**Background**

A toy maker wants a ready-to-fly camera quadcopter with propeller guards. Its buyers are beginners who fly in gardens and large rooms, and who bump into things. Sales are planned at 20,000 a year. The maker has its own plastics shop, which can mould only one colour at a time, and assembles by hand with screwdrivers and hand presses. The transmitter is a separate project.

**Goals**

- Take-off mass of 508 g without payload.
- Eight minutes of flight without payload, at a mean draw of 62 W.
- Lift a 130 g action camera, in a separate holder, in place of the built-in camera.
- Rotor speed of 4,300 rpm at full throttle and 7.4 V.
- Record 720p video on a microSD card (15 × 11 × 1 mm). The view can be set anywhere from level to at least 40° down.
- Hold its height without the pilot's help, and show which way it is facing.
- In a bump against a flat wall at 0.5 m/s, the blades touch nothing.
- A rotor that is held fast must not burn out its motor.

**Constraints**

- At most 720 mm across the diagonal and 180 mm high, guards fitted.
- It uses the maker's existing battery: 7.4 V, 1.2 Ah, 24 A, 70 × 35 × 16 mm, 68 g, with an XT30 plug. The user changes it without tools.
- The user replaces propellers and guards with a small screwdriver.
- Landing at 3 g with payload, all of it on one foot of the landing gear, leaves no damage.
- Outdoor use on dry days, 0 to 35 °C, with grass and dust.
- Factory cost of at most EUR 40, with battery and camera, without transmitter.

## Design

**Eight minutes from 8.9 Wh**

The battery holds 7.4 V × 1.2 Ah = 8.9 Wh, and eight minutes at 62 W take 8.3 Wh. Hover power therefore decides the rotors. A first sum of the masses gives about 570 g, above the brief, so I size the drives for 580 g, or 1.42 N a rotor.

The ideal power is √(T³/2ρA). A 230 mm rotor needs 5.4 W and a 115 mm rotor 10.7 W. If blades reach 60% of the ideal, four small rotors take about 70 W at their shafts, more than the whole budget. Larger ones run out of room: 260 mm blades with the same gaps and guards come to about 724 mm across. I choose 230 mm, with each axis 183 mm from the middle. Neighbouring axes are then 259 mm apart, and the blade tips pass with over 28 mm between them.

**Brushed motors, geared 6.5 to 1**

Cost decides the drive. A brushless motor needs six switching transistors; a brushed one that turns one way needs one. A bought 20 × 15 mm brushed can gives 1.7 mN m/A. Full throttle takes about 47 mN m at the rotor, which would mean 28 A in direct drive. So a 12-tooth pinion drives a 78-tooth gear, module 0.4, at 18 mm centres.

At 5 A, less 0.3 A of idling and 7% of gear loss, the rotor gets 4.7 × 1.7 × 6.5 × 0.93 = 48 mN m. Hover needs about 26 mN m, and 31 with the payload. At 4,300 rpm the motor turns at 28,000 rpm: 5.0 V of back EMF plus 4.9 A × 0.5 ohm makes 7.4 V. I expect 260 g of lift a rotor there, 1,040 g in all, against 700 g with payload.

**A pod for two shafts and 5 W of heat**

Motor and rotor shaft stand side by side in one moulded frame, which sets their spacing. The 3 mm stainless shaft runs in two 683 bearings with centres 32 mm apart. Lift passes through the propeller's cross screw, the shaft, the gear hub and a shim into the lower bearing.

In hover each motor loses 2.8² × 0.5 + 0.3 × 3.7 = 5 W. Air enters seven holes over the motor, passes three in the frame's floor and leaves by ten in the gear cover, helped by vanes on the gear. The can may still end a flight 55 K above the air, or 90 °C on a hot day. That is too near the softening of ABS, so the frame is PA6-GF30. The covers carry little and are 1.0 mm ABS.

**Guards only where walls are**

Full rings would be 278 mm across and collide at 259 mm spacing. Longer arms would cure that, but each ring would need about 855 mm of rail. I use an open rail of 183 mm on three spokes. Its middle faces outward along the arm. Its ends turn 45°, so that they lie flat on a wall ahead or beside. The rail stands 17 to 18 mm outside the blade tips. The material is PP-GF30, and the spokes are solid at the root and channelled further out to save mass. For release the rings have to be closed after all, as the check at the end explains.

**Arms and body**

The arms are 8 × 8 mm aluminium tubes with 0.5 mm walls. A moulded ABS tube of the same outside size with 1.3 mm walls would be about 16 times softer in bending. Full lift of 2.6 N, taken over the whole 138 mm to the inner cross hole, gives 360 N mm / 17 mm³ = 21 MPa.

Two ABS frames clamp the tubes, parted at the tubes' underside. A hollow peg through each tube end keeps the wires off the cross screw. Motor and lamp wires run inside and end in keyed four-way plugs.

**Battery below, electronics above**

The pack slides in from behind on a tray that plugs itself in. A loose pack on a lead would need a door and a hand to find the plug. A tongue in the tray's floor latches it.

A single board above the pack stands on silicone grommets. It carries the radio, the motion sensor and a barometer under open-cell foam, which calms the air for height hold. Each motor's current is measured and held to 5 A; a blocked motor would draw about 15 A. Four motors at the limit take 20 A, within the pack's 24 A and the XT30's 30 A peak, but above its steady 15 A.

**Landing gear and camera**

Each side has one leg and one skid, with foam sleeves 61 mm either side of the leg. At 3 g the load is 0.7 × 9.81 × 3 = 21 N. On one sleeve it bends the leg in two planes, to about 60 MPa at its upper screw hole. The skid tube sees 50 MPa where it leaves its tee. Both are well under the yield of 6063-T6, about 170 MPa.

The camera hangs in a fork. Two squeezed O-rings hold its angle, which costs less than a servo and adds no wiring. The fork comes off with three screws, and the payload's holder takes its place.

**What moulding asks of the shapes**

At 20,000 a year the shells and sockets are injection moulded, with walls mostly of 1.0 to 1.3 mm and 0.8° of draft. The large shells part along their seams. The spinner, propellers, leg socket, skid tee, camera fork and camera back need slides. Because each shot has one colour, the orange side tabs and front spinners are separate pieces. Tubes are sawn and drilled, pinions hobbed, shafts turned and ground, and foam pads die cut.

**Order of assembly and service**

Pinions and gears are pressed on first. Each pod is built complete on its arm. The upper frame lies on its back, takes the four arms, and the lower frame is screwed on. Then come the board, canopy, skids, camera, propellers and guards, and last the battery. Soldering and gluing need more than the maker's screwdrivers and presses, so the maker must still be asked who does them. A guard comes off with two screws, and a propeller with one, its spinner still on it.

**Check against the brief**

- Mass: missed, about 570 g against 508 g. Closed guards need 4 × 672 mm more rail, which at 14 mm² and 1.13 g/cm³ adds over 40 g. Before release the excess must come off, or the maker must accept at least 610 g and a shorter flight.
- Flight time and 62 W: missed once the guards are closed. At 570 g the sum leaves 7% of the pack, still to be tested. At 610 g hover takes (610/570)^1.5 = 1.11 times the power, about 69 W, and eight minutes need 9.2 Wh. The cut in mass must make up for this too.
- Payload: to be tested. Expected lift at 4,300 rpm is 1.5 times the loaded weight, or 1.4 times with closed guards, and flights will be shorter. The holder isn't in the model yet and must be drawn.
- Rotor speed: missed by about 2%. The sum for 4,300 rpm leaves out the shunt and arm wires, about 0.04 ohm × 4.9 A = 0.2 V. The motor's winding must lose as many ohms, and the speed is then to be tested.
- Camera: met, 720p on microSD, 0 to 45° down.
- Height hold: to be tested. Heading: met, by red and green lamps and two spinner colours.
- Wall bump: to be tested. I expect blade contact from about 0.9 m/s, or 45 N on the rail; 20 N from below also reaches the blades.
- Fingers: missed. The guards' inboard sides are open. Fingers can be cut there, so before release an inner half must close each guard to a ring, on longer arms, and a hand's push, also from below, must not bend it into the blades; this is to be tested. A guard comes on from below and its rail lies above the arm, so the inner half has to be a piece of its own, whose supports and fastening are still to be worked out. Fingers can still reach in from above and below, so a yellow label on the belly, just behind the power switch, tells users to keep their hands away until the rotors stand still. Whether that is enough for beginners, or grilles must cover the rotors, is an open question to the maker. The model still has the open guards and the shorter arms, and lacks the cut in mass.
- Held rotor: to be tested, since the cut-off depends on firmware.
- Size: met, 653 mm and 158 mm. Closed rings with 4 mm between them come to 282 × √2 + 278 = 677 mm across.
- Battery and its change without tools: met, by swapping the whole tray. Pack and plug are stuck into it, so each spare pack needs a tray of its own. Propellers and guards by screwdriver: met.
- Landing: tubes hold by calculation; the moulded sockets and the frame's floor are to be tested.
- Outdoor use: to be tested. The pods have no seals, and long full throttle heats the motors more than hover: 4.9² × 0.5 + 0.3 × 5.0 = 13.5 W each. The firmware must limit how long it lasts, for the XT30's sake too; that time is still to be worked out.
- Cost: not costed, so EUR 40 isn't shown; prices and assembly times must be added up before release. Brushed drives, one flight board and the hand-set camera serve it; 78 screws work against it.

design.py (build123d, millimetres) builds the pieces and their assembly, and ends with product, the parts list, where each made piece names the folder of its shop programs. Its other words: bodies: what moves as one, the first standing still; joins: how the copies of a body hold; joints: a tree, each at 0 in the pose drawn; stops: copies that meet at the end of a range; couples: gears, screws, belts and cables; cables: drawn only; order: each copy with the way it comes from, and how far; show: about six seconds of the product at work; limbs: a latch, tab or flap that bends as part of its piece; yearly: how many are made in a year; spec: the ratings, loads, sizes and flows of such a product; drives: what moves each axis; tools: tool points with their payload; balances: it walks, flies, swims or balances; tolerances: datums, sizes and fits that matter, by piece. Part 1 of 3:

FILE: design.py
"""Toy camera quadcopter: four geared rotors with guards, two skids, a tilting camera."""
import functools
import math

from build123d import *

# The nose points to -x. Heights of the airframe's pieces count from the arms' axis.

# Layout
ARM_HEIGHT = 110
ROTOR_RADIUS = 183  # from the middle to each rotor's axis
ARMS = {"rear right": (45, -1, 129), "front right": (135, 1, 41), "front left": (225, -1, 165), "rear left": (315, 1, 49)}  # bearing, hand, blade angle
SEAM = -4  # frames and pods part at the underside of the tubes
WALL = 1.3
CORNER, ROOT = 0.65, 0.4  # radii inside the mouldings: between walls, and at the roots of ribs and bosses
LIP, LIP_THICK, LIP_PLAY = 1.5, 1.2, 0.12  # the lips that locate one shell in the next
FOAM_CORNER = 0.5  # of the pieces that are cut from foam sheet
DRAFT, PIN_DRAFT = math.tan(math.radians(0.8)), math.tan(math.radians(0.6))
SHUT_OFF = math.tan(math.radians(4))  # the lean of a face along which the halves of a mould shut on each other

# Thread-forming screws, 2 mm
PILOT, CLEAR, BOSS, HEAD_ROOM = 1.6, 2.3, 4.2, 4.4
SCREW_FLANGE = (6, 0.5)  # of the washer-head screws

# Tubes
TUBE, TUBE_WALL, TUBE_CORNER = 8, 0.5, 1
TUBE_SEAT = 8.15
ARM_START, ARM_LENGTH = 41, 110
ARM_SCREW = 45
CLAMP_BACK, CLAMP_SIDE = 3.4, 6.1  # two screws beside each tube, behind its socket's step
TUBE_HOLE = 2.2
PEG, PEG_BORE, PEG_HOLE = 4.1, 2.05, 4.4  # a hollow peg through each end of an arm keeps its wires off the cross screw

# Canopy: x, half width at the seam, top, fullness of the section
CANOPY_ROWS = [(-91, 2.5, 4, 1.8), (-82, 13, 11, 1.8), (-70, 23, 20, 1.9), (-60, 29, 30, 2), (-48, 33, 37.5, 2.1), (-30, 35, 41.5, 2.2),
               (-10, 33.5, 41, 2.2), (15, 29, 36.5, 2.3), (45, 23.5, 25.5, 2.4), (66, 18, 15.5, 2.6), (76, 14, 10, 2.8)]
CANOPY_WALL, RELIEF = 1.2, 1
DECK = 10
RIM_LINE = [(-100, -0.5), (-50, DECK), (48, DECK), (84, 4)]  # where the canopy meets the deck
BAND_OUTSIDE = [(-44, 9.5), (-26, 14), (-7, 15.5), (21, 12), (42, 8.5), (68, 1)]
BAND_INSIDE = [(-44, 8.5), (-15, 7), (15, 0.5)]
SCOOP, SCOOP_FLOOR = [(-16, 8), (0, 5.2), (16, 1.5)], [(-16, 41.6), (16, 34.5)]  # the hollow in the fork of the band: its plan; x and z of its floor
CANOPY_LUGS, LUG_HEIGHT = (-40, -12, 12, 40), 2.5  # on the deck, inside the canopy's rim
BEAK = [(-88, 1), (-70, 7.5), (-66, 2), (-36, 0.8)]
EYE, EYE_SLANT = (-49, 18.5), 19
EYE_RING, EYE_WINDOW = (19, 6.5), (14, 3.8)  # half axes in plan
NOSTRIL, NOSTRIL_SIZE, NOSTRIL_SLANT = (-72, 15), (6, 1.8), 36
NOSE_SCREW, NOSE_SEAT = -76, 2.4
TAIL_SCREWS, TAIL_SEAT, TAIL_PAD = [(60, -8), (60, 8)], 5.5, 8.6

# Frames
HULL = [(-91.5, 2), (-82, 11.2), (-70, 21), (-58, 28.5), (-44, 33), (-25, 34.5), (-5, 32), (48, 22.5)]
HULL_FLOOR = [(-84, 2), (-77, 8), (-66, 16.5), (-55, 24), (-42, 29), (-25, 32), (-5, 31), (47.5, 22.2)]
HULL_DRAFT, STERN, FLOOR = 0.3, 48, -11
RIM_LAND = 0.7  # the lower frame's sloping wall ends in an upright band, not in a feather edge
SOCKET_TIP, SOCKET_STEP = {"front": 98, "rear": 87}, {"front": 80, "rear": 66}
SOCKET_WAIST, SOCKET_NECK = (51, 14.5), 8.4  # radius and half width; half width at the step
SIDE_POD = [(SEAM, 16, 42.5), (7.5, 12, 37), (9.7, 11.5, 31)]  # z, half length, half width
SIDE_POD_FLOOR = (FLOOR, 15, 42)
LOUVRES, LOUVRE = (33, 35.2), (9, 1)
TAB_FOOT, TAB_TOP, TAB_HEIGHT, TAB_THICK, TAB_UP, TAB_RECESS = 16, 13, 7.5, 1.2, 6, 0.35
WELL = (-36, 30, 23)  # the board's well, at its floor
HATCH = (-67.5, -41, 11)  # opening in the deck for the power socket and the leads of the nose
BAY_FRONT, BAY_HALF, BELLY = -43.5, 19.6, -25.7
LATCH_WINDOW = (20, 34, 8.5)
WARNING, WARNING_X = (11, 36, 0.2), -37.5  # a label on the belly, behind the power switch and ahead of the camera
SWITCH_AT, SWITCH_SEAT, SWITCH_HOLES, SWITCH_TRAVEL = (-57, -15), -6, 15, 3  # SS-12F15 slide switch
SWITCH_SCREWS = [(SWITCH_AT[0] + end * SWITCH_HOLES / 2, SWITCH_AT[1]) for end in (-1, 1)]
CAMERA_SOCKET, GROMMET = (-18.5, 26), 5.5  # the camera plugs into the belly; its plug passes the grommet's hole
EYE_LAMP, EYE_LAMP_SEAT = (-47, 18), 13

# Flight board and plugs
BOARD_X, BOARD_HALF, BOARD_THICK, BOARD_CORNER = (-35, 29), 21, 1.2, 2
BOARD_HOLES, BOARD_HOLE = [(x, y) for x in (-31.5, 25.5) for y in (-17.5, 17.5)], 4
STANDOFF, STANDOFF_TOP = 5.4, 0.1
DAMPER, DAMPER_FLANGE = 1.9, 6  # a grommet's flange of 2 mm, as squeezed, and its diameter
BOARD_TOP = STANDOFF_TOP + DAMPER + BOARD_THICK
SHOULDER, SHOULDER_THREAD = (3, 2 * DAMPER + BOARD_THICK), 4  # each screw's shoulder passes through its grommet and stops on the standoff
ARM_SOCKETS = {"rear right": (15, 12), "front right": (-15, 12), "front left": (-15, -12), "rear left": (15, -12)}
SMALL_SOCKETS = {"eyes": (-30, 10.5), "switch": (-30.5, -10.5), "camera": (0, 10)}
SMALL_WAYS, SMALL_PITCH = {"eyes": 2, "switch": 4, "camera": 3}, 1.25  # no small plug fits another's socket
ARM_SOCKET, PLUG_PROUD = (6.65, 7.4, 9.9), 7.4  # Micro-Fit 3.0, 2 x 2
SMALL_SOCKET, SMALL_PLUG_PROUD = (5.5, 3.2, 4.2), 1.5  # PicoBlade, 3 way
BATTERY_PADS, AERIAL_PAD, BAROMETER = [(-31, -3), (-31, 3)], (26.8, 0), (0, -10)
FOAM_AT, FOAM_BLOCK, FOAM_WINDOW = (0, -10.8), (10, 11, 3), (4, 5, 1.5)  # the block lies on a frame, whose window takes the barometer and its capacitor
AERIAL_WIRE, AERIAL_HOLE, AERIAL_MAST, AERIAL_BEND, AERIAL_TAIL = 0.5, 0.6, 21, 3, 6.5  # a quarter wave at 2.4 GHz above the board

# Battery and tray
PACK, PACK_REAR = (70, 35, 16), 46
TRAY_FRONT, TRAY_WALL, TRAY_TOP, TRAY_HALF = BAY_FRONT + 0.7, 1.2, -4.3, 19.6
TRAY_BOTTOM = BELLY + WALL
PACK_FRONT, BULKHEAD_TOP = PACK_REAR - PACK[0], -10
PAD, PAD_WINDOW = (69, 34, 1.5), (20, 17)  # foam under the pack; the latch lifts into its window
PACK_SEAT = TRAY_BOTTOM + TRAY_WALL + PAD[2]
GRIP, GRIP_LEVEL, GRIP_HOOK = (13, 12, 1.6), -21, (2, 5.6)  # the tray's pull tab: length, half width, thickness; the bar across its end: thickness, height
TONGUE_ROOT, TONGUE_HALF, BARB, LATCH_SWING = 18, 7, 1.1, 5.2
XT30, GRIP_GROOVE = (10.2, 5.2), (2.4, 4.4, 0.6)  # XT30 plug: width, height; its grooves: from, to, depth
PLUG_BODY, SOCKET_BODY, CUPS, LEAD_IN = 7, 10.5, 2.5, 0.55  # lengths of both halves and their solder cups; the chamfer on each
PLUG_FACE, PLUG_GAP = BAY_FRONT - 2.5, 0.5  # the socket's mating face; the plug stops short of it
CRADLE_SCREWS, CRADLE_TOP = [(PLUG_FACE - 7.5, side * 7.4) for side in (-1, 1)], -4.3  # their flanges keep the socket in, and leave it free to float
BALANCE_PLUG, BALANCE_AT = (5.7, 9.8, 7.5), (-33, 12)  # JST XH, 3 way
PLUG_AXIS = FLOOR + WALL + XT30[1] / 2

# Pod: x points outward from the rotor's axis
POD_WALL, COVER_WALL, POD_FLOOR, POD_BOTTOM = 1.2, 1, -10, -22  # the covers carry no load, and are thinner than the frame
DOME_ROWS = [(SEAM, 26, 25, 20), (2, 25.5, 23.4, 19.3), (8, 24, 20, 17.3), (13, 21, 16, 14.5), (17, 16.5, 12, 11.4), (20, 11, 8.8, 8.5), (22, 6.4, 6.4, 6.4)]  # z, inward, outward, half width
MOTOR_X = -18
TURRET_FOOT, TURRET_TOP, TURRET_HEIGHT = 13.2, 11.9, 18.5
TURRET_BLEND = (-3, 17.5, 9)  # the turret's flanks run out in the dome at this x, with these radii at foot and top
VENT, CENTRE_VENT, VENT_CIRCLE, VENTS = 3, 3.8, 7, 6
POD_SOCKET = [(-50, 5.4, 3.6, 4, 5.4), (-38, 6, 3.7, 4.2, 5.5), (-25, 9.5, 6, 4.5, 12)]  # x, half width, shoulder, half width on top, top
POD_COLLAR = (3, 0.4)  # round the socket's mouth: length, height
POD_LIPS = [(-115, -97), (-79, -63), (-9, 9), (63, 79), (97, 115)]  # from and to which bearing
POD_TUBE_SCREW, POD_TUBE_RIB = -42, -33.5
FLOOR_VENT, FLOOR_VENTS = 7, [(0, -9.5), (9.5, 0), (0, 9.5)]
OUTLET, OUTLET_CIRCLE, OUTLETS = 3.6, 14.3, 10  # the downwash and the main gear's vanes drive air past the motor and out of these
POD_SCREWS, POD_BOSS = [(-16.5, -15), (-16.5, 15)], 6
GEAR_COVER, GEAR_LOBE, EAR = 18.5, 12.7, 2
COVER_NOSE = (-31.7, 6.5)  # the lamp's housing: its end, its half width
COVER_TONGUE = (20.6, 3, 1)  # the guard holds the cover's outer end up by it: end, half width, thickness
TOWER, TOWER_BOTTOM, TOWER_TOP, TOWER_BORE = 9.4, -15, 20, 6
BEARING = (3, 7, 3)  # 683: bore, outside, width
SEAT_PLAY, CRUSH_RIBS, CRUSH = 0.03, 8, 0.045  # a side, in each bearing's seat; the gear's knurl and the ribs that grip legs and skids bite as deep
MOTOR_FACE, MOTOR_SIZE, MOTOR_BOSS, MOTOR_SCREWS = -13.5, (20.4, 15.4, 28), 6.15, 12
POD_LAMP_X, LAMP_BOARD, LAMP_PADS, LENS_HEIGHT = -24.7, (5.6, 10, 0.8), 3.6, 1.6

# Gearing
MODULE, PINION_TEETH, GEAR_TEETH, SHIFT, BACKLASH = 0.4, 12, 78, 0.3, 0.08
PINION_WIDTH, PINION_BORE, PINION_Z, MOTOR_KNURL = 4.2, 2, -19.9, 2.05
GEAR_WIDTH, GEAR_HUB, GEAR_Z = 3, 4.6, -19.8
GEAR_WEB, GEAR_RIM, VANE, VANE_TOP, VANES = 1.3, 13.5, 0.9, 4.2, 6
SHAFT, SHAFT_LENGTH, SHAFT_CHAMFER, SHAFT_HOLE = 3, 55, 0.3, 1.5
KNURL, KNURL_LENGTH, SHIM = 3.1, 4.4, 0.2
COLLAR, COLLAR_BORE, COLLAR_LENGTH = 4.2, 3.1, 3.2

# Propeller: radius; y and z of the leading edge; y and z of the trailing edge; thickness
BLADE_ROWS = [(5, 4.2, 34.6, -4.2, 30.4, 2.6), (10, 5.6, 34.9, -7.2, 28.9, 2.3), (20, 8.6, 35.4, -12, 25.7, 2), (30, 11.6, 35.9, -14.5, 24.2, 1.8), (35, 12.6, 36.1, -14.8, 24, 1.7),
              (55, 11.4, 35.2, -13.4, 25.1, 1.5), (85, 9.4, 33.8, -10.4, 27, 1.3), (115, 7.4, 32.5, -7.4, 28.9, 1.2)]
BLADE_EDGE, CAMBER = 1, 0.045  # the leading edge is blunt, as on a toy
TRAILING_EDGE, TRAILING_BEVEL = 0.4, 1.6
TIP_CORNER = 3
HUB, HUB_NECK, HUB_BOTTOM, HUB_TOP, HUB_POCKET = 14.6, 23.5, 29, 36, 12
NECK, NECK_HEAD, NECK_TAIL = 7.5, 3.1, 5.2  # across; from the axis to the screw's head and to its tip
PROP_SCREW, PROP_SCREW_Z = 1.4, 26.8
BORE_END, BOSS_TOP, BORE_LAND = 35.6, 37, 2.9  # the hub bears on the shaft with a land on each side of the screw, and is shut above it
CLIP, CLIP_HALF, CLIP_BARB, CLIP_PLAY = (4.6, 5.5), 1.4, 0.65, 0.25  # the spinner's two legs hook under the hub
SPINNER = [(7.7, 0), (7.1, 4), (5, 8.5), (2.2, 11.3), (0, 12)]

# Guard
SPOKE, SPOKE_FAN, FAN_CENTRE = (5.2, 5), 35, -5  # the spokes fan out from a point inboard of the rotor's axis
SPOKE_PATH = [(30.5, -12.7), (36, -12.7), (120, 12), (137.8, 31), (141.5, 31)]
RAIL, RAIL_RADIUS, RAIL_STRAIGHT = (6, 5.2), 141, 111
SPOKE_GROOVE, RAIL_GROOVE, GROOVE_ROOF = 2.9, 3.9, 1.1  # the rail and the outer part of each spoke are channels, open underneath
GROOVE_RAMP, GROOVE_END, RAIL_SOLID = (44, 80), 130, 6  # a spoke's channel deepens between these radii, and runs out from the third; the rail's ends stay solid
ROOT_BLEND, RAIL_BLEND = [(31, 10.5), (33.5, 7.4), (36, 5.8), (40, 4.8)], [(130, 4.8), (134, 5.8), (137, 8.4), (139.5, 15)]  # radius, width
GUARD_ROOT, GUARD_SPAN, GUARD_LUG = (18.7, 23.8, 28), 51, 2.6
GUARD_HEEL = 13  # a flat on each end of the root, one of them for the gate
GUARD_SCREWS = [(21.4 * math.cos(math.radians(22)), s * 21.4 * math.sin(math.radians(22))) for s in (-1, 1)]

# Landing gear: distances along a leg count from the skid's axis
SKID_Y, SKID_LENGTH, LEG_LEAN = 80, 168, 27.5
SLEEVE, SLEEVE_LENGTH, SLEEVE_AT = 25, 20, 61
CAP, CAP_LENGTH, CAP_END = 11.5, 16, 3
LEG_FOOT, LEG_LENGTH, LEG_HOLE, LEG_BOSS = 5.3, 89, 8, 8.8  # a screw 8 from each end, in a boss on the inner side
LEG_SCREWS = (LEG_FOOT + LEG_HOLE, LEG_FOOT + LEG_LENGTH - LEG_HOLE)
LEG_SOCKET, LEG_SOCKET_MOUTH = 10.8, 82
FLANGE, FLANGE_THICK = (12.6, -11.6, 2.4), 3  # of a leg's socket: half length, inner and outer edge
LEG_WINDOW, LEG_PEG = 6, (5.7, 1.3, 0.35)  # a peg of the frame enters the socket's window: across, high, off the leg's axis
GRIP_RIB, GRIP_RIB_SIDE = 0.2, 2.1  # crush ribs in the tubes' seats: width of the crest at the mouth; place on each flat
FLANGE_HOLES = [(x, y) for x in (-9.4, 9.4) for y in (-9.3, 0)]
LEG_TOP = (ARM_HEIGHT + FLOOR - SLEEVE / 2) / math.cos(math.radians(LEG_LEAN))  # where its axis meets the frame's floor
LEG_ROOT = SKID_Y - LEG_TOP * math.sin(math.radians(LEG_LEAN))
SOCKET_SCREWS = [(x, side * (y + LEG_ROOT)) for side in (-1, 1) for x, y in FLANGE_HOLES]
TEE, TEE_LENGTH, TEE_HEIGHT, TEE_PAD = 11.4, 22, 23, -6

# Camera: its origin is the pivot
CAMERA_HEIGHT = 54
CASE_FRONT, CASE_SEAM, CASE_BACK, CASE_HEEL = -11, -4, 5.5, 0.5
CASE_HALF, CASE_TOP, CASE_KNEE, CASE_BOTTOM, CASE_WALL = 18.5, 10, -16, -36, 1.2
BARREL, BARREL_Z, BARREL_END, LENS_HOLE = 21, -2.3, -30, 7
CASE_SCREWS, MODULE_SCREWS = [(-12.4, -12), (12.4, -12)], [(-7, -15), (7, -15)]
MODULE_FACE, HOLDER_END, LENS_HEAD, LENS_THREAD, LENS_SHANK = -5.3, -19.8, -20.8, 8, 9
LENS_GLASS = 5.4
CARD, CARD_X, CARD_PROUD = (1, 11, 15), -3.2, 1.3  # microSD; a fingertip can push it in by its socket's whole stroke
CASE_LEAD_HOLE = (7, -4)
FORK_BAR, FORK_TOP, FORK_HALF, FORK_ARM, FORK_KNEE, FORK_END = 13.6, 16, 7.5, 2.6, -10, -17
FORK_PLATE = [(-16.3, 16.4), (-6.5, 16.4), (6.5, 11), (12.5, 3.5)]  # half the outline of the fork's plate, and of the pedestal under the belly
FORK_SCREWS = [(-13.2, -13.3), (-13.2, 13.3), (9.2, 0)]  # a driver passes the level camera to each
FORK_PINS, FORK_PIN, FORK_PIN_HEIGHT, SPRUE_BOSS = [(0, -7), (0, 7)], 2, 1.8, 4
PIVOT_CAP = 11
PIVOT, PIVOT_FLATS, PIVOT_SEAT = 6, 4.4, 17.3  # the flats key each cap to the case
FRICTION_SEAT, FRICTION_GAP, FRICTION_CORD = 20.4, 1.1, 1.5  # O-ring 6 x 1.5
TILT_RANGE = 45
PEDESTAL = CAMERA_HEIGHT + FORK_TOP - ARM_HEIGHT


# ---- Shapes that several pieces use

def whole(half):
    """A symmetric outline, anticlockwise, from its half on the +y side."""
    return [(x, -y) for x, y in half] + [(x, y) for x, y in reversed(half)]


def shrunk(points, by):
    """An anticlockwise outline with each side moved inward."""
    moved = []
    for before, here, after in zip(points[-1:] + points[:-1], points, points[1:] + points[:1]):
        a, b = (Vector(0, 0, 1).cross(way.normalized()) for way in (Vector(here) - Vector(before), Vector(after) - Vector(here)))
        corner = Vector(here) + (a + b) * (by / (1 + a.dot(b)))
        moved.append((corner.X, corner.Y))
    return moved


def oblong(x0, x1, half, y=0):
    return [(x0, y - half), (x1, y - half), (x1, y + half), (x0, y + half)]


def stacked(*levels, radius=0):
    """A faceted solid through (z, outline) levels; a radius rounds the corners of each."""
    wires = [Wire.make_polygon([(x, y, z) for x, y in outline]) for z, outline in levels]
    return Solid.make_loft([wire.fillet_2d(radius, wire.vertices()) if radius else wire for wire in wires], ruled=True)


def block(x0, x1, y0, y1, z0, z1):
    return Solid.make_box(x1 - x0, y1 - y0, z1 - z0, Plane((x0, y0, z0)))


def rib(outline, root, tip):
    """A drafted prism that has the outline at its tip."""
    return stacked((root, shrunk(outline, -DRAFT * abs(tip - root))), (tip, outline))


def rounded_rib(outline, root, tip, radius, open_aft=False):
    """A drafted prism whose edges are rounded, but for those of its root and, if asked, its aft end."""
    body = rib(outline, root, tip)
    aft = max(x for x, _ in outline)
    return body.fillet(radius, [edge for edge in corners(body, -1) if not lies_at(edge, root) and not (open_aft and edge.center().X > aft - 0.01)])


def pin(at, z0, z1, d, on=Plane.XY):
    return on.location * Solid.make_cylinder(d / 2, abs(z1 - z0), Plane((*at, min(z0, z1))))


def post(at, root, tip, d, on=Plane.XY):
    """A drafted round that is d across at its tip."""
    length = abs(tip - root)
    return on.location * Solid.make_cone(d / 2 + DRAFT * length, d / 2, length, Plane((*at, root), z_dir=(0, 0, tip - root)))


def cored(at, mouth, end, d):
    """A moulded hole that is d across at half its depth."""
    depth = abs(end - mouth)
    return Solid.make_cone(d / 2 + PIN_DRAFT * depth / 2, d / 2 - PIN_DRAFT * depth / 2, depth, Plane((*at, mouth), z_dir=(0, 0, end - mouth)))


def turned(profile, at=(0, 0), corners=()):
    """A solid of revolution about z from (radius, z) points; corners: (index, radius) of those that are rounded."""
    face = Face(Wire.make_polygon([(r, 0, z) for r, z in profile]))
    for index, radius in corners:
        face = face.fillet_2d(radius, [face.vertices().sort_by_distance((profile[index][0], 0, profile[index][1]))[0]])
    return Pos(*at) * Solid.revolve(face, 360, Axis.Z)


def rounded_taper(*levels, on=Plane.XY):
    """A solid through (z, x0, x1, y0, y1, corner radius) levels."""
    wires = []
    for z, x0, x1, y0, y1, radius in levels:
        outline = Wire.make_polygon([(x0, y0, z), (x1, y0, z), (x1, y1, z), (x0, y1, z)])
        wires.append(outline.fillet_2d(radius, outline.vertices()))
    return on.location * Solid.make_loft(wires, ruled=True)


def square_taper(root, tip, side, corner):
    a, b = side / 2 + DRAFT * abs(tip - root), side / 2
    return rounded_taper((root, -a, a, -a, a, corner + a - b), (tip, -b, b, -b, b, corner))


def corners(shape, way):
    """The edges at which two faces meet steeply: in a hollow (way 1) or on a ridge (way -1)."""
    normals, found = {}, ShapeList()
    for face in shape.faces():
        for edge in face.edges():
            normal = face.normal_at(edge @ 0.5)
            if way * normal.cross(normals.setdefault(edge, normal)).dot(edge % 0.5) < -0.45:
                found.append(edge)
    return found


def inside_corners(shape, *levels):
    """All of them, or those that lie level at one of the given heights."""
    return ShapeList(edge for edge in corners(shape, 1) if not levels or any(lies_at(edge, z) for z in levels))


def corners_within(shape, room):
    """The inside corners that lie in a room."""
    return ShapeList(edge for edge in corners(shape, 1) if room.solid().is_inside(edge @ 0.5))


def parallel_to(axis):
    """Picks the edges that run along an axis."""
    return lambda edge: abs((edge % 0.5).dot(axis.direction)) > 0.99


def rounded(room, mouth, radius=CORNER):
    """A room whose edges are rounded, but for those of its open face at the height of its mouth."""
    return room.fillet(radius, [edge for edge in corners(room, -1) if not lies_at(edge, mouth)])


def footed(feature, floor, radius=ROOT):
    """A rib or boss with its root blended into a patch of the floor or ceiling that it starts from."""
    box = feature.bounding_box()
    low = floor - 0.3 * (box.center().Z > floor)
    body = feature + block(box.min.X - 1, box.max.X + 1, box.min.Y - 1, box.max.Y + 1, low, low + 0.3)
    return body.fillet(radius, inside_corners(body, floor))


def lies_at(edge, z):
    return all(abs((edge @ t).Z - z) < 0.001 for t in (0, 0.5, 1))


def row_at(rows, x):
    """The row at x, on smooth curves through the given rows that never overshoot them."""
    rates = [[(v - u) / (b[0] - a[0]) for u, v in zip(a, b)] for a, b in zip(rows, rows[1:])]
    slopes = [rates[0], *([2 * p * q / (p + q) if p * q > 0 else 0 for p, q in zip(a, b)] for a, b in zip(rates, rates[1:])), rates[-1]]
    k = max(sum(row[0] <= x for row in rows[:-1]) - 1, 0)
    h = rows[k + 1][0] - rows[k][0]
    t = (x - rows[k][0]) / h
    return [(1 + 2 * t) * (1 - t) ** 2 * a + t * (1 - t) ** 2 * h * p + t * t * (3 - 2 * t) * b + t * t * (t - 1) * h * q
            for a, b, p, q in zip(rows[k], rows[k + 1], slopes[k], slopes[k + 1])]


def inset_row(rows, x, inset, sizes):
    """The row at x with the given sizes moved inward, square to the skin."""
    row, ahead = row_at(rows, x), row_at(rows, x + 0.01)
    return [v - inset * math.hypot(1, (w - v) / 0.01) * (k in sizes) for k, (v, w) in enumerate(zip(row, ahead))]


def steps(start, end, count):
    return [start + (end - start) * k / count for k in range(count + 1)]


def socket_top(rows, inset=0, foot=SEAM, radius=0):
    """The upper part of a faceted tube socket along x, from rows as POD_SOCKET; a radius rounds the edges of its top."""
    wires = []
    for x, half, shoulder, flat, top in rows:
        side = [(half + DRAFT * (SEAM - foot) - inset, foot), (half - DRAFT * (shoulder - SEAM) - inset, shoulder - inset / 2), (flat - inset / 2, top - inset)]
        section = Wire.make_polygon([(x, -y, z) for y, z in side] + [(x, y, z) for y, z in reversed(side)])
        wires.append(section.fillet_2d(radius, section.vertices().group_by(Axis.Z)[-1]) if radius else section)
    return Solid.make_loft(wires, ruled=True)


def socket_bottom(rows, inset=0, top=SEAM, radius=0):
    """The lower part of a socket, from rows of x, half width, half width underneath, bottom; a radius rounds the edges of its bottom."""
    wires = []
    for x, half, flat, bottom in rows:
        side = [(half - inset, top), (half - 0.03 - inset, SEAM - 0.5 + inset / 2), (flat - inset / 2, bottom + inset)]
        section = Wire.make_polygon([(x, -y, z) for y, z in side] + [(x, y, z) for y, z in reversed(side)])
        wires.append(section.fillet_2d(radius, section.vertices().group_by(Axis.Z)[0]) if radius else section)
    return Solid.make_loft(wires, ruled=True)


def tube_channel(x0, x1):
    """The room for an arm tube, open downward."""
    room = rib(oblong(x0, x1, TUBE_SEAT / 2), SEAM - 1, TUBE / 2)
    return room.fillet(CORNER, room.edges().filter_by(Axis.X).group_by(Axis.Z)[-1])


def tube_peg(at, root, tip):
    """A hollow peg through an arm tube; its chamfered nose parts the wires."""
    way, r, bore = math.copysign(1, tip - root), PEG / 2, PEG_BORE / 2
    lean = PIN_DRAFT * abs(tip - root)
    return turned([(bore, root), (r + lean, root), (r, tip - 0.3 * way), (r - 0.3, tip), (bore + lean, tip)], at)


def lip(start, end, floor, seam=SEAM):
    """The foot that ties a lip to its shell's wall and floor, and the lip on the rim; the shell's inside is to its left."""
    start, end = Vector(start), Vector(end)
    length = (end - start).length
    place = Plane(start, x_dir=end - start, z_dir=(0, 0, 1)).location
    return place * rib(shrunk(oblong(0, length, 1.5, LIP_THICK - 1.5), -DRAFT * LIP), floor, seam), place * rib(oblong(0, length, LIP_THICK / 2, LIP_THICK / 2), seam, seam + LIP)


def below_rim(drop=0):
    """All that lies under the line where the canopy meets the deck."""
    line = [(x, z - drop) for x, z in [(-140, RIM_LINE[0][1]), *RIM_LINE, (130, RIM_LINE[-1][1])]]
    return Solid.extrude(Face(Wire.make_polygon([(x, -90, z) for x, z in [*line, (130, -60), (-140, -60)]])), (0, 180, 0))


# ---- Canopy

@functools.cache
def canopy_skin(inset=0):
    """The canopy's body, carried down to the frames' seam."""
    nose, tail = CANOPY_ROWS[0][0] + 3 * max(inset, 0), CANOPY_ROWS[-1][0] - max(inset, 0)
    sections = []
    for t in steps(0, 1, 24):
        x, half, top, n = inset_row(CANOPY_ROWS, nose + (tail - nose) * t * (1 + 2 * t) / 3, inset, (1, 2))
        points = []
        for angle in steps(0, math.pi, 12):
            c, s = math.cos(angle), abs(math.sin(angle))
            reach = (abs(c) ** n + s ** n) ** (-1 / n)
            points.append((x, half * c * reach, SEAM + (top - SEAM) * s * reach))
        sections.append(Wire([Edge.make_spline(points, parameters=list(range(13))), Edge.make_line(points[-1], points[0])]))
    return Solid.make_loft(sections)


def oval_column(centre, axes, slant, side, grow=0):
    plane = Plane((centre[0], side * centre[1], 0)).rotated((0, 0, side * slant))
    return Solid.extrude(Face(Wire(Edge.make_ellipse(axes[0] + grow, axes[1] + grow, plane))), (0, 0, 50))


def scoop(drop=0):
    """The hollow on the canopy's back, its floor lowered and its sides moved out by drop."""
    plan = shrunk(whole(SCOOP), -drop)
    floor = Wire.make_polygon([(x, y, row_at(SCOOP_FLOOR, x)[1] - drop) for x, y in plan])
    return Solid.make_loft([floor, Wire.make_polygon([(x, y, 50) for x, y in shrunk(plan, -1)])], ruled=True)


def make_canopy():
    with BuildSketch() as relief:
        with BuildLine():
            outside, inside = Spline(*BAND_OUTSIDE), Spline(*BAND_INSIDE)
            Line(outside @ 0, inside @ 0)
            mirror(about=Plane.XZ)
            for x, y in (BAND_OUTSIDE[-1], BAND_INSIDE[-1]):
                Line((x, -y), (x, y))
        make_face()
        Polygon(*whole(BEAK), align=None)
    with BuildPart() as raised:
        extrude(relief.sketch, 50, dir=(0, 0, 1))
        for side in (-1, 1):
            add(oval_column(EYE, EYE_RING, EYE_SLANT, side))
            add(oval_column(NOSTRIL, NOSTRIL_SIZE, NOSTRIL_SLANT, side))
        add(canopy_skin(-RELIEF), mode=Mode.INTERSECT)
    with BuildPart() as bosses:
        add(post((NOSE_SCREW, 0), 20, NOSE_SEAT, BOSS))
        add([post(at, 25, TAIL_PAD, BOSS) for at in TAIL_SCREWS])
        add(canopy_skin(CANOPY_WALL / 2), mode=Mode.INTERSECT)
    with BuildPart() as canopy:
        add(canopy_skin())
        add(scoop(), mode=Mode.SUBTRACT)
        add(raised.part)
        add(canopy_skin(CANOPY_WALL) - scoop(CANOPY_WALL), mode=Mode.SUBTRACT)
        add(below_rim(), mode=Mode.SUBTRACT)
        add([oval_column(EYE, EYE_WINDOW, EYE_SLANT, side) for side in (-1, 1)], mode=Mode.SUBTRACT)
        add(bosses.part)
        add([cored((NOSE_SCREW, 0), NOSE_SEAT, 12.5, PILOT), *(cored(at, TAIL_PAD, 15, PILOT) for at in TAIL_SCREWS)], mode=Mode.SUBTRACT)
    return canopy.part


def make_eye_lens(side):
    with BuildPart() as lens:
        add(oval_column(EYE, EYE_WINDOW, EYE_SLANT, side, -0.1))
        add(canopy_skin(-RELIEF - 0.3), mode=Mode.INTERSECT)
        add(canopy_skin(CANOPY_WALL / 2), mode=Mode.SUBTRACT)
        split(bisect_by=Plane.YZ.offset(lens.part.bounding_box().max.X - 0.3), keep=Keep.BOTTOM)  # a flat for the gate
    return lens.part


def make_left_eye_lens():
    return make_eye_lens(-1)


def make_right_eye_lens():
    return make_eye_lens(1)


# ---- Frames

def on_arm(name):
    return Rot(0, 0, ARMS[name][0])


def socket_sizes(name):
    end = name.split()[0]
    return SOCKET_STEP[end], SOCKET_TIP[end]


def clamp_screws(name):
    return [(socket_sizes(name)[0] - CLAMP_BACK, side * CLAMP_SIDE) for side in (-1, 1)]


def side_pod(inset, foot, radius):
    (_, length, width), *higher = SIDE_POD
    return stacked((foot, oblong(inset - length, length - inset, width - 1.1 * inset + 0.48 * (SEAM - foot))),
                   *((z - inset * k, oblong(inset - x, x - inset, y - inset * (1.6 - k))) for k, (z, x, y) in zip((0.7, 1), higher)), radius=radius)


def tab_place(side):
    """The middle of a side pod's slanted face, z pointing out of it."""
    (z0, _, y0), (z1, _, y1), _ = SIDE_POD
    up = Vector(0, side * (y1 - y0), z1 - z0).normalized()
    return Plane(Vector(0, side * y0, z0) + up * TAB_UP, x_dir=(-side, 0, 0), z_dir=Vector(-side, 0, 0).cross(up))


def tab_outline():
    return [(-TAB_FOOT / 2, -TAB_HEIGHT / 2), (TAB_FOOT / 2, -TAB_HEIGHT / 2), (TAB_TOP / 2, TAB_HEIGHT / 2), (-TAB_TOP / 2, TAB_HEIGHT / 2)]


def upper_shapes(inset, radius=0):
    """The upper frame's hull and side pods, and the root and the nose of each arm's socket."""
    foot = SEAM - bool(inset)
    hull = stacked((foot, shrunk(whole(HULL), inset - HULL_DRAFT)), (DECK + 1, shrunk(whole(HULL), inset))) & below_rim(inset)
    roots, noses = [], []
    for name in ARMS:
        step, tip = socket_sizes(name)
        root = [(28 - 3 * inset, 19.5, 4, 17, DECK), (*SOCKET_WAIST, 4, 11, DECK), (step - inset, SOCKET_NECK, 3.8, 6.2, 7.2)]
        nose = [(step - 3, 7.9, 3.6, 5.5, 6.5), (tip, 5.4, 3.6, 4, 5.4)]
        if inset:
            nose[1] = row_at(nose, step + 7)
        roots.append(on_arm(name) * socket_top(root, inset, foot, radius))
        noses.append(on_arm(name) * socket_top(nose, inset, foot))
    return hull, side_pod(inset, foot, radius), roots, noses


@functools.cache
def upper_skin(inset=0):
    """The upper frame's body; with an inset, a surface inside its walls that is open downward."""
    hull, pods, roots, noses = upper_shapes(inset)
    with BuildPart() as skin:
        for shape in (hull, pods, *roots, *noses):
            add(shape)
    return skin.part


def upper_room():
    hull, pods, roots, noses = upper_shapes(WALL, CORNER)
    with BuildPart() as room:
        add([*roots, pods])
        for shape in (hull, *noses):
            add(rounded(shape, SEAM - 1))
    return room.part


def board_well(grow=0):
    """The well of the flight board, open above and at the sides."""
    x0, x1, half = WELL
    floor, lean = SEAM + WALL - grow, SHUT_OFF * (DECK + 1 - SEAM - WALL + grow)
    return stacked((floor, oblong(x0 - grow, x1 + grow, half)), (DECK + 1, oblong(x0 - grow - lean, x1 + grow + lean, half + 0.2)))


def canopy_lug(x):
    """A lug on the deck that follows the inside of the canopy's wall."""
    _, half, top, n = inset_row(CANOPY_ROWS, x, CANOPY_WALL + 2 * LIP_PLAY, (1, 2))
    levels = [(z, half * (1 - ((z - SEAM) / (top - SEAM)) ** n) ** (1 / n)) for z in (DECK - 0.5, DECK + LUG_HEIGHT)]
    return stacked(*((z, [(x - t, levels[0][1] - 2.5 - t), (x + t, levels[0][1] - 2.5 - t), (x + t, y), (x - t, y)]) for (z, y), t in zip(levels, (0.6, 0.5))))


def make_upper_frame():
    with BuildPart() as tail:
        add(canopy_skin(0.1))
        add(below_rim() & block(STERN - 1, 90, -30, 30, 0, 20), mode=Mode.INTERSECT)
        add(below_rim(WALL), mode=Mode.SUBTRACT)
    with BuildPart() as well:
        add(board_well())
        fillet(well.edges().group_by(Axis.Z)[0].filter_by(parallel_to(Axis.Y)), CORNER)
    with BuildPart() as frame:
        add([upper_skin(), tail.part])
        fillet(inside_corners(frame.part).filter_by(parallel_to(Axis.Y)).filter_by_position(Axis.X, STERN - 0.5, STERN + 0.5), CORNER)
        add(upper_room(), mode=Mode.SUBTRACT)
        # A bridge roofs the battery bay and carries the board
        add(board_well(WALL) & rib(oblong(-50, 50, BOARD_HALF - 0.5), DECK - 0.5, SEAM))
        fillet(inside_corners(frame.part, DECK - WALL).filter_by(parallel_to(Axis.Y)), CORNER)
        add([well.part, rib(oblong(*HATCH), SEAM, DECK + 1)], mode=Mode.SUBTRACT)
        add([post(at, SEAM + 1, STANDOFF_TOP, STANDOFF) for at in BOARD_HOLES])
        fillet(inside_corners(frame.part, SEAM + WALL), ROOT)
        add([cored(at, STANDOFF_TOP, SEAM, PILOT) for at in BOARD_HOLES], mode=Mode.SUBTRACT)
        # Tube seats, each with a peg and boss for its cross screw and bosses for two clamp screws
        seat = rib(oblong(ARM_SCREW - 0.5, ARM_SCREW + 0.5, 7), DECK - WALL, SEAM + 1) + post((ARM_SCREW, 0), DECK - WALL, TUBE / 2, BOSS)
        add([on_arm(name) * footed(seat, DECK - WALL) for name in ARMS])
        clamps = [(on_arm(name), at) for name in ARMS for at in clamp_screws(name)]
        add([place * post(at, DECK, SEAM, BOSS) & upper_skin(WALL / 2) for place, at in clamps])
        add([place * cored(at, SEAM, 3.2, PILOT) for place, at in clamps], mode=Mode.SUBTRACT)
        add([on_arm(name) * tube_channel(ARM_START - 1, socket_sizes(name)[1] + 1) for name in ARMS], mode=Mode.SUBTRACT)
        add([on_arm(name) * tube_peg((ARM_SCREW, 0), TUBE / 2, SEAM + 0.2) for name in ARMS])
        add([on_arm(name) * cored((ARM_SCREW, 0), TUBE / 2 - 0.1, DECK - 0.9, PILOT) for name in ARMS], mode=Mode.SUBTRACT)
        # Lugs and screw seats of the canopy, and seats of the eye lamps
        add([lug for x in CANOPY_LUGS for lug in (canopy_lug(x), canopy_lug(x).mirror(Plane.XZ))])
        add(post((NOSE_SCREW, 0), DECK, NOSE_SEAT - WALL, BOSS + 2.6) & below_rim(WALL / 2))
        add(post((NOSE_SCREW, 0), NOSE_SEAT, SEAM, BOSS + 0.4))
        add(post((NOSE_SCREW, 0), DECK, NOSE_SEAT, BOSS + 0.3), mode=Mode.SUBTRACT)
        add([pin(at, TAIL_SEAT, TAIL_PAD, BOSS + 0.6) for at in TAIL_SCREWS])
        add([cored((NOSE_SCREW, 0), SEAM, NOSE_SEAT, CLEAR), *(pin(at, SEAM, DECK, CLEAR) for at in TAIL_SCREWS)], mode=Mode.SUBTRACT)
        for side in (-1, 1):
            lamp = (EYE_LAMP[0], side * EYE_LAMP[1])
            add(post(lamp, DECK - 1, EYE_LAMP_SEAT, 6.2))
            add(post(lamp, 0, EYE_LAMP_SEAT + 1, 3.6), mode=Mode.SUBTRACT)
            # Louvres, and the recess of the side tab
            add([block(-LOUVRE[0] / 2, LOUVRE[0] / 2, side * y - LOUVRE[1] / 2, side * y + LOUVRE[1] / 2, 5, DECK + 1) for y in LOUVRES], mode=Mode.SUBTRACT)
            add(tab_place(side).location * stacked((-TAB_RECESS, shrunk(tab_outline(), -0.2)), (0.2, shrunk(tab_outline(), -1.2))), mode=Mode.SUBTRACT)
    return frame.part


def make_side_tab():
    with BuildPart() as tab:
        with BuildSketch():
            Polygon(*tab_outline(), align=None)
        extrude(amount=TAB_THICK, taper=15)
    return tab.part


def leg_place(side):
    """On a skid's axis, z pointing up its leg and x along the skid."""
    return Location((0, side * SKID_Y, SLEEVE / 2 - ARM_HEIGHT)) * Rot(0, 0, 90 - 90 * side) * Rot(LEG_LEAN, 0, 0)


def lower_shapes(inset, radius=0):
    """The lower frame's hull with its side pods, the roots of its arm sockets, its battery bay and the camera's pedestal."""
    top = SEAM + bool(inset)
    rim, floor = shrunk(whole(HULL), 1.2 * inset - HULL_DRAFT), shrunk(whole(HULL_FLOOR), 0.7 * inset)
    (_, length, width), (_, foot_length, foot_width) = SIDE_POD[0], SIDE_POD_FLOOR
    hull = stacked((FLOOR + inset, floor), (SEAM, rim) if inset else (SEAM - RIM_LAND, shrunk(rim, 0.03)), (top, rim))
    hull += stacked((FLOOR + inset, shrunk(oblong(-foot_length, foot_length, foot_width), inset)), (top, shrunk(oblong(-length, length, width), inset)))
    roots = [socket_bottom([(28, 19.5, 16, FLOOR + 0.4), (*SOCKET_WAIST, 11, -9), (socket_sizes(name)[0] - inset, SOCKET_NECK, 6.6, -7)], inset, top, radius) for name in ARMS]
    bay = rib(oblong(BAY_FRONT - WALL + inset, STERN + inset, BAY_HALF + WALL - inset), top, BELLY + inset)  # open at the stern
    pedestal = rib(shrunk(whole(FORK_PLATE), inset), BELLY + 2, PEDESTAL + inset)
    return hull, roots, bay, pedestal


@functools.cache
def lower_skin(inset=0):
    """The lower frame's body; with an inset, a surface inside its walls that is open upward."""
    hull, roots, bay, pedestal = lower_shapes(inset)
    with BuildPart() as skin:
        add([hull, bay, pedestal])
        if not inset:
            fillet(inside_corners(skin.part, FLOOR, BELLY), CORNER)
        for name, root in zip(ARMS, roots):
            step, tip = socket_sizes(name)
            add(on_arm(name) * root)
            if not inset:
                add(on_arm(name) * socket_bottom([(step - 3, 7.9, 6.6, -6.2), (tip, 5.4, 4.6, -5.4)]))
    return skin.part


def lower_room():
    """The room in the lower frame. In each socket it ramps up to a saddle, which carries the tube between the clamp screws."""
    hull, roots, bay, pedestal = lower_shapes(WALL, CORNER)
    with BuildPart() as room:
        add(hull)
        fillet(room.edges().group_by(Axis.Z)[0], CORNER)
        for name, root in zip(ARMS, roots):
            saddle = socket_sizes(name)[0] - 2 * CLAMP_BACK
            add(on_arm(name) * (root & stacked((FLOOR, oblong(0, saddle - 7, 30)), (SEAM, oblong(0, saddle, 30)), (SEAM + 2, oblong(0, saddle, 30)))))
        add([rounded(bay, SEAM + 1), rounded(pedestal, BELLY + 2)])
    return room.part


def frame_lips():
    """Where the lower frame's lips run: along both cheeks of the nose and both flanks of each arm's socket."""
    rim = shrunk(whole(HULL), WALL - HULL_DRAFT + 0.05 + LIP_PLAY)
    runs = [[Vector(rim[k]) + (Vector(rim[k + 1]) - Vector(rim[k])) * t for t in (0.1, 0.9)] for k in (1, 2, -4, -3)]
    for name in ARMS:
        step = socket_sizes(name)[0]
        flank = [row_at([SOCKET_WAIST, (step - WALL, SOCKET_NECK)], x) for x in (step - 14, step - 7.5)]
        for side in (-1, 1):
            runs.append([(on_arm(name) * Pos(x, side * (half - WALL - 0.05 - LIP_PLAY))).position for x, half in flank][::-side])
    return runs


def camera_pocket(grow=0):
    """The seat of the camera's socket, open downward."""
    length, width, height = SMALL_SOCKET
    return Pos(*CAMERA_SOCKET) * rib(oblong(-length / 2 - 0.05 - grow, length / 2 + 0.05 + grow, width / 2 + 0.05 + grow), FLOOR - 1, FLOOR + height + grow)


def floor_corners(frame):
    """The roots of what stands on the lower frame's floor."""
    return corners_within(frame, lower_skin(WALL / 2)).filter_by_position(Axis.Z, FLOOR, SEAM - 2).filter_by(lambda edge: edge.bounding_box().size.Z < 0.7)


def make_lower_frame():
    inside = FLOOR + WALL
    with BuildPart() as frame:
        add(lower_skin())
        add(lower_room(), mode=Mode.SUBTRACT)
        # Ribbed bosses for the leg sockets, and bosses for the camera's fork, the power socket and the switch
        add([rib(oblong(x - 0.5, x + 0.5, 8.5, side * 33), inside - 0.5, SEAM - 0.8) & lower_skin(WALL / 2) for x, _ in FLANGE_HOLES[::2] for side in (-1, 1)])
        bosses = [*((at, FLOOR, SEAM - 0.5) for at in SOCKET_SCREWS), *((at, PEDESTAL, PEDESTAL + 7) for at in FORK_SCREWS),
                  *((at, FLOOR, CRADLE_TOP) for at in CRADLE_SCREWS), *((at, FLOOR, SWITCH_SEAT) for at in SWITCH_SCREWS)]
        add([post(at, floor + WALL - 0.5, top, BOSS) for at, floor, top in bosses])
        # Cradle of the power socket, and the housing of the camera's socket
        add([rib(oblong(PLUG_FACE - 10, PLUG_FACE - 1, 0.6, side * (XT30[0] / 2 + 0.75)), inside - 0.5, SEAM - 0.6) for side in (-1, 1)])
        add(Pos(*CAMERA_SOCKET) * rib(oblong(-3.9, 3.9, 2.8), inside - 0.5, SEAM - 1.6))
        fillet(floor_corners(frame.part), ROOT)
        # Screws to the upper frame, their heads sunk
        sunk = [((ARM_SCREW, 0), on_arm(name)) for name in ARMS] + [((NOSE_SCREW, 0), Location())]
        add([place * post(at, FLOOR, SEAM, HEAD_ROOM + 2.2) & lower_skin(WALL / 2) for at, place in sunk])
        fillet(floor_corners(frame.part).filter_by(lambda edge: edge.length > math.pi * HEAD_ROOM), ROOT)
        holes = [cored(at, top, floor, PILOT) for at, floor, top in bosses]
        holes += [place * (post(at, FLOOR - 1, SEAM - 1.6, HEAD_ROOM) + pin(at, FLOOR, SEAM, CLEAR)) for at, place in sunk]
        holes += [on_arm(name) * (post(at, FLOOR, SEAM - 1.6, HEAD_ROOM - 0.2) + pin(at, FLOOR, SEAM, CLEAR)) for name in ARMS for at in clamp_screws(name)]
        add(holes, mode=Mode.SUBTRACT)
        # Lips inside the upper frame's rim, and a key for each groove of the power socket
        feet, lips = zip(*(lip(start, end, FLOOR) for start, end in frame_lips()))
        add([*(foot & lower_skin(WALL / 2) for foot in feet), *lips])
        key = PLUG_FACE - sum(GRIP_GROOVE[:2]) / 2
        add([rib(oblong(key - 0.75, key + 0.75, 0.6, side * (XT30[0] / 2 + 0.12)), inside - 0.5, SEAM - 0.6) for side in (-1, 1)])
        # Pegs for the leg sockets, pins for the camera's fork, and the boss of the sprue
        across, high, off = LEG_PEG
        add([turned([(across / 2, FLOOR), (across / 2 - 0.3, FLOOR - high), (across / 2 - 1.2, FLOOR - high), (across / 2 - 1.3, FLOOR)], (0, side * (LEG_ROOT + off))) for side in (-1, 1)])
        add([post(at, PEDESTAL, PEDESTAL - FORK_PIN_HEIGHT, FORK_PIN) for at in FORK_PINS])
        add(post((0, 0), PEDESTAL, PEDESTAL - FORK_PIN_HEIGHT, SPRUE_BOSS))
        # Window of the tray's latch, relief for the plug, slot of the switch, and the seat of the camera's socket, whose ledges take the plugging force
        add(block(*LATCH_WINDOW[:2], -LATCH_WINDOW[2], LATCH_WINDOW[2], BELLY - 1, BELLY + 2), mode=Mode.SUBTRACT)
        add(block(PLUG_FACE, BAY_FRONT, -XT30[0] / 2 - 0.5, XT30[0] / 2 + 0.5, inside - 0.35, inside + 1), mode=Mode.SUBTRACT)
        add(Pos(*SWITCH_AT) * block(-SWITCH_TRAVEL - 0.6, SWITCH_TRAVEL + 0.6, -2, 2, FLOOR - 1, inside + 1), mode=Mode.SUBTRACT)
        add([camera_pocket(), Pos(*CAMERA_SOCKET) * block(-2.3, 2.3, -1.45, 1.45, FLOOR, SEAM)], mode=Mode.SUBTRACT)
    return frame.part


TRAY_FACE = STERN + HULL_DRAFT + DRAFT * (TRAY_TOP - BELLY)


def grip_panel(reach=0):
    """The panel on the tray's face above the pull tab; it leans back for the mould."""
    return stacked(*((z, oblong(TRAY_FACE + 0.5, TRAY_FACE + proud + reach, GRIP[1] + wider)) for z, proud, wider in ((GRIP_LEVEL, 1.7, 1.5), (TRAY_TOP, 1.45, 2.5))))

def make_battery_tray():
    """Its face stops on the stern."""
    face, catch = TRAY_FACE, LATCH_WINDOW[1] - 0.4
    floor, sill = TRAY_BOTTOM + TRAY_WALL, PLUG_AXIS - XT30[1] / 2
    lean = DRAFT * (TRAY_TOP - TRAY_BOTTOM)
    with BuildPart() as tray:
        add(rounded_rib(oblong(TRAY_FRONT + lean, face + 0.5, TRAY_HALF - lean), TRAY_TOP, TRAY_BOTTOM, TRAY_WALL + CORNER, open_aft=True))
        add(rib(oblong(face, face + 1, BAY_HALF + WALL), TRAY_TOP, BELLY))
        # Pull tab, low on the face, with a bar for finger and thumb to hook behind
        (length, half, thick), (bar, high) = GRIP, GRIP_HOOK
        add([grip_panel(), block(face + 0.5, face + 1 + length, -half, half, GRIP_LEVEL - thick / 2, GRIP_LEVEL + thick / 2)])
        add([rib(oblong(face + 1 + length - bar, face + 1 + length, half), GRIP_LEVEL, GRIP_LEVEL + way * high / 2) for way in (-1, 1)])
        fillet(inside_corners(tray.part, GRIP_LEVEL - thick / 2, GRIP_LEVEL + thick / 2), CORNER)
        # A bulkhead parts the pack's room from the plug's, below the leads
        front, aft, half = TRAY_FRONT + lean + TRAY_WALL, face - 0.5, TRAY_HALF - lean - TRAY_WALL
        add([rounded_rib(oblong(x0, x1, half), TRAY_TOP + 1, floor, CORNER) for x0, x1 in ((front, PACK_FRONT - 0.7 - TRAY_WALL), (PACK_FRONT - 0.2, aft))], mode=Mode.SUBTRACT)
        add(rib(oblong(PACK_FRONT - 4, PACK_FRONT + 2, half + DRAFT * (BULKHEAD_TOP - floor)), TRAY_TOP + 1, BULKHEAD_TOP), mode=Mode.SUBTRACT)
        # Two ribs carry the plug, whose grooves take the front wall, and run on under its leads to the bulkhead
        add([rib(oblong(TRAY_FRONT + 1, PACK_FRONT - 1, 0.45, side * 3), floor - 0.5, sill) for side in (-1, 1)])
        add(rib(oblong(PLUG_FACE + PLUG_GAP + PLUG_BODY, PACK_FRONT, 4), TRAY_TOP, BULKHEAD_TOP), mode=Mode.SUBTRACT)
        add(rib(oblong(TRAY_FRONT - 1, TRAY_FRONT + 2.5, XT30[0] / 2 - GRIP_GROOVE[2] + 0.1), TRAY_TOP + 1, sill), mode=Mode.SUBTRACT)
        fillet(inside_corners(tray.part, floor), ROOT)
        # Latch: a tongue in the floor, with a barb
        with BuildSketch(Plane.XY.offset(TRAY_BOTTOM)):
            Polygon(*oblong(TONGUE_ROOT, catch + 1.2, TONGUE_HALF + 1.2), align=None)
            Polygon(*oblong(TONGUE_ROOT, catch, TONGUE_HALF), align=None, mode=Mode.SUBTRACT)
        extrude(amount=TRAY_WALL, mode=Mode.SUBTRACT)
        with BuildSketch(Plane.XZ):
            Polygon((catch - 5, TRAY_BOTTOM), (catch - 1, TRAY_BOTTOM - BARB), (catch, TRAY_BOTTOM - BARB), (catch, TRAY_BOTTOM), align=None)
        extrude(amount=TONGUE_HALF, both=True)
    return tray.part


PAD_AT = PACK_REAR - PACK[0] / 2
PAD_WINDOW_AT = TONGUE_ROOT + PAD_WINDOW[0] / 2 - 1 - PAD_AT


def foam_piece(length, width, thickness, window=None, at=0):
    with BuildPart() as foam:
        with BuildSketch():
            RectangleRounded(length, width, FOAM_CORNER)
            if window:
                with Locations((at, 0)):
                    RectangleRounded(*window, FOAM_CORNER, mode=Mode.SUBTRACT)
        extrude(amount=thickness)
    return foam.part


def make_battery_pad():
    return foam_piece(*PAD, PAD_WINDOW, PAD_WINDOW_AT)


def square_tube(length):
    with BuildPart() as tube:
        with BuildSketch():
            RectangleRounded(TUBE, TUBE, TUBE_CORNER)
            RectangleRounded(TUBE - 2 * TUBE_WALL, TUBE - 2 * TUBE_WALL, TUBE_CORNER - TUBE_WALL, mode=Mode.SUBTRACT)
        extrude(amount=length)
    return tube.part


ARM_HOLES = (ARM_SCREW - ARM_START, ROTOR_RADIUS + POD_TUBE_SCREW - ARM_START)
LEG_HOLES = (LEG_HOLE, LEG_LENGTH - LEG_HOLE)


def make_arm_tube():
    with BuildPart() as tube:
        add(square_tube(ARM_LENGTH))
        with Locations(*[Location((0, 0, along), (0, 90, 0)) for along in ARM_HOLES]):
            Cylinder(PEG_HOLE / 2, 2 * TUBE, mode=Mode.SUBTRACT)
    return tube.part


# ---- Pods

def egg_point(angle, z, inward, outward, half):
    c, s = math.cos(angle), math.sin(angle)
    n = 2 if c > 0 else 2 + 0.4 * min(1, (inward - half) / 6)
    reach = (abs(c) ** n + abs(s) ** n) ** (-1 / n)
    return ((outward if c > 0 else inward) * c * reach, half * s * reach, z)


def egg(*row):
    points = [egg_point(angle, *row) for angle in steps(math.pi, 3 * math.pi, 20)[:-1]]
    return Wire(Edge.make_spline(points, periodic=True, parameters=list(range(21))))


@functools.cache
def pod_cover_skin(inset=0):
    foot = SEAM - bool(inset)
    with BuildPart() as skin:
        add(Solid.make_loft([egg(*inset_row(DOME_ROWS, z, inset, (1, 2, 3))) for z in steps(foot, DOME_ROWS[-1][0] - inset, 10)]))
        add(turret(inset, foot))
        rows = [row_at(POD_SOCKET[1:], POD_SOCKET[1][0] + 2), POD_SOCKET[2]] if inset else POD_SOCKET
        add(socket_top(rows, inset, foot))
        if not inset:
            (mouth, *sizes), (length, high) = POD_SOCKET[0], POD_COLLAR
            add(socket_top([(x, *(size + high for size in sizes)) for x in (mouth, mouth + length)]))
    return skin.part


def turret_level(z, radius, blend):
    """A circle round the motor, drawn out by two tangents to a second circle inside the dome."""
    angle = math.acos((radius - blend) / (TURRET_BLEND[0] - MOTOR_X))
    ends = [[(x + r * math.cos(angle), side * r * math.sin(angle), z) for side in (1, -1)] for x, r in ((MOTOR_X, radius), (TURRET_BLEND[0], blend))]
    (a, b), (d, c) = ends
    return Wire([Edge.make_three_point_arc(a, (MOTOR_X - radius, 0, z), b), Edge.make_line(b, c), Edge.make_three_point_arc(c, (TURRET_BLEND[0] + blend, 0, z), d), Edge.make_line(d, a)])


def turret(inset, foot):
    _, low, high = TURRET_BLEND
    body = Solid.make_loft([turret_level(foot, TURRET_FOOT - inset, low - inset), turret_level(TURRET_HEIGHT - inset, TURRET_TOP - inset, high - inset)], ruled=True)
    return body.fillet(2 - inset, body.edges().group_by(Axis.Z)[-1])


def make_pod_cover():
    with BuildPart() as cover:
        add(pod_cover_skin())
        add(pod_cover_skin(COVER_WALL), mode=Mode.SUBTRACT)
        with Locations((MOTOR_X, 0, TURRET_HEIGHT)):
            Cylinder(CENTRE_VENT / 2, 6, mode=Mode.SUBTRACT)
            with PolarLocations(VENT_CIRCLE, VENTS, 30):
                Cylinder(VENT / 2, 6, mode=Mode.SUBTRACT)
        add([turned([(0, SEAM), (POD_BOSS / 2, SEAM), (POD_BOSS / 2 - 0.4, 4.2), (0, 4.2)], at, [(2, 1.5)]) for at in POD_SCREWS])
        add([post(at, TURRET_HEIGHT, SEAM, POD_BOSS + 0.1) & pod_cover_skin(COVER_WALL / 2) for at in POD_SCREWS])
        add(rib(oblong(POD_TUBE_RIB - 0.5, POD_TUBE_RIB + 0.5, 9), TURRET_HEIGHT, 0) & pod_cover_skin(COVER_WALL / 2))
        fillet(corners_within(cover.part, pod_cover_skin(COVER_WALL / 2)).filter_by_position(Axis.Z, SEAM, TURRET_HEIGHT), COVER_WALL / 2)
        add([cored(at, SEAM, 2.8, PILOT) for at in POD_SCREWS], mode=Mode.SUBTRACT)
        add(tube_channel(POD_SOCKET[0][0] - 1, MOTOR_X - 9), mode=Mode.SUBTRACT)
        add(pin((POD_TUBE_SCREW, 0), 0, 8, CLEAR), mode=Mode.SUBTRACT)
        add(pin((POD_TUBE_SCREW, 0), POD_SOCKET[0][4], 8, HEAD_ROOM), mode=Mode.SUBTRACT)
        add(pin((0, 0), TOWER_TOP, 25, COLLAR + 1), mode=Mode.SUBTRACT)
    return cover.part


@functools.cache
def pod_frame_skin(inset=0):
    top, bottom, lean = SEAM + bool(inset), POD_FLOOR + inset, 0.25
    _, *plan = DOME_ROWS[0]
    (tip, tip_half, *_), (step, step_half, *_), (root, root_half, *_) = POD_SOCKET
    with BuildPart() as skin:
        add(Solid.make_loft([egg(bottom, *(v - inset - lean for v in plan)), egg(top, *(v - inset for v in plan))], ruled=True))
        add(turned([(0, bottom), (TURRET_FOOT - inset - lean, bottom), (TURRET_FOOT - inset, top), (0, top)], (MOTOR_X, 0)))
        add(socket_bottom([(step + inset, step_half + 0.27 * inset, 4.6, -7.2), (root, root_half, 7, POD_FLOOR + 0.3)], inset, top))
        if not inset:
            add(socket_bottom([(tip, tip_half, 4.6, -5.4), (step, step_half, 5, -5.6)]))
            length, high = POD_COLLAR
            add(socket_bottom([(x, tip_half + high, 4.6 + high, -5.4 - high) for x in (tip, tip + length)]))
    return skin.part


def motor_shape(root, tip, grow):
    """The motor's flat-sided outline, grown all round, and drafted toward its root."""
    diameter, flats, _ = MOTOR_SIZE
    return post((MOTOR_X, 0), root, tip, diameter + 2 * grow) & rib(oblong(MOTOR_X - flats / 2 - grow, MOTOR_X + flats / 2 + grow, 20), root, tip)


def tower_gusset(reach):
    """A gusset of the bearing tower, which goes on as a low rib."""
    inside, top = POD_FLOOR + POD_WALL, SEAM - 0.5
    profile = Wire.make_polygon([(x, -1, z) for x, z in ((4, inside), (reach, inside), (reach, top), (10.3, top), (5.7, 9), (4, 9))])
    return Solid.extrude(Face(profile), (0, 2, 0)) & stacked((inside, oblong(3, 31, 0.63)), (10, oblong(3, 31, 0.45)))
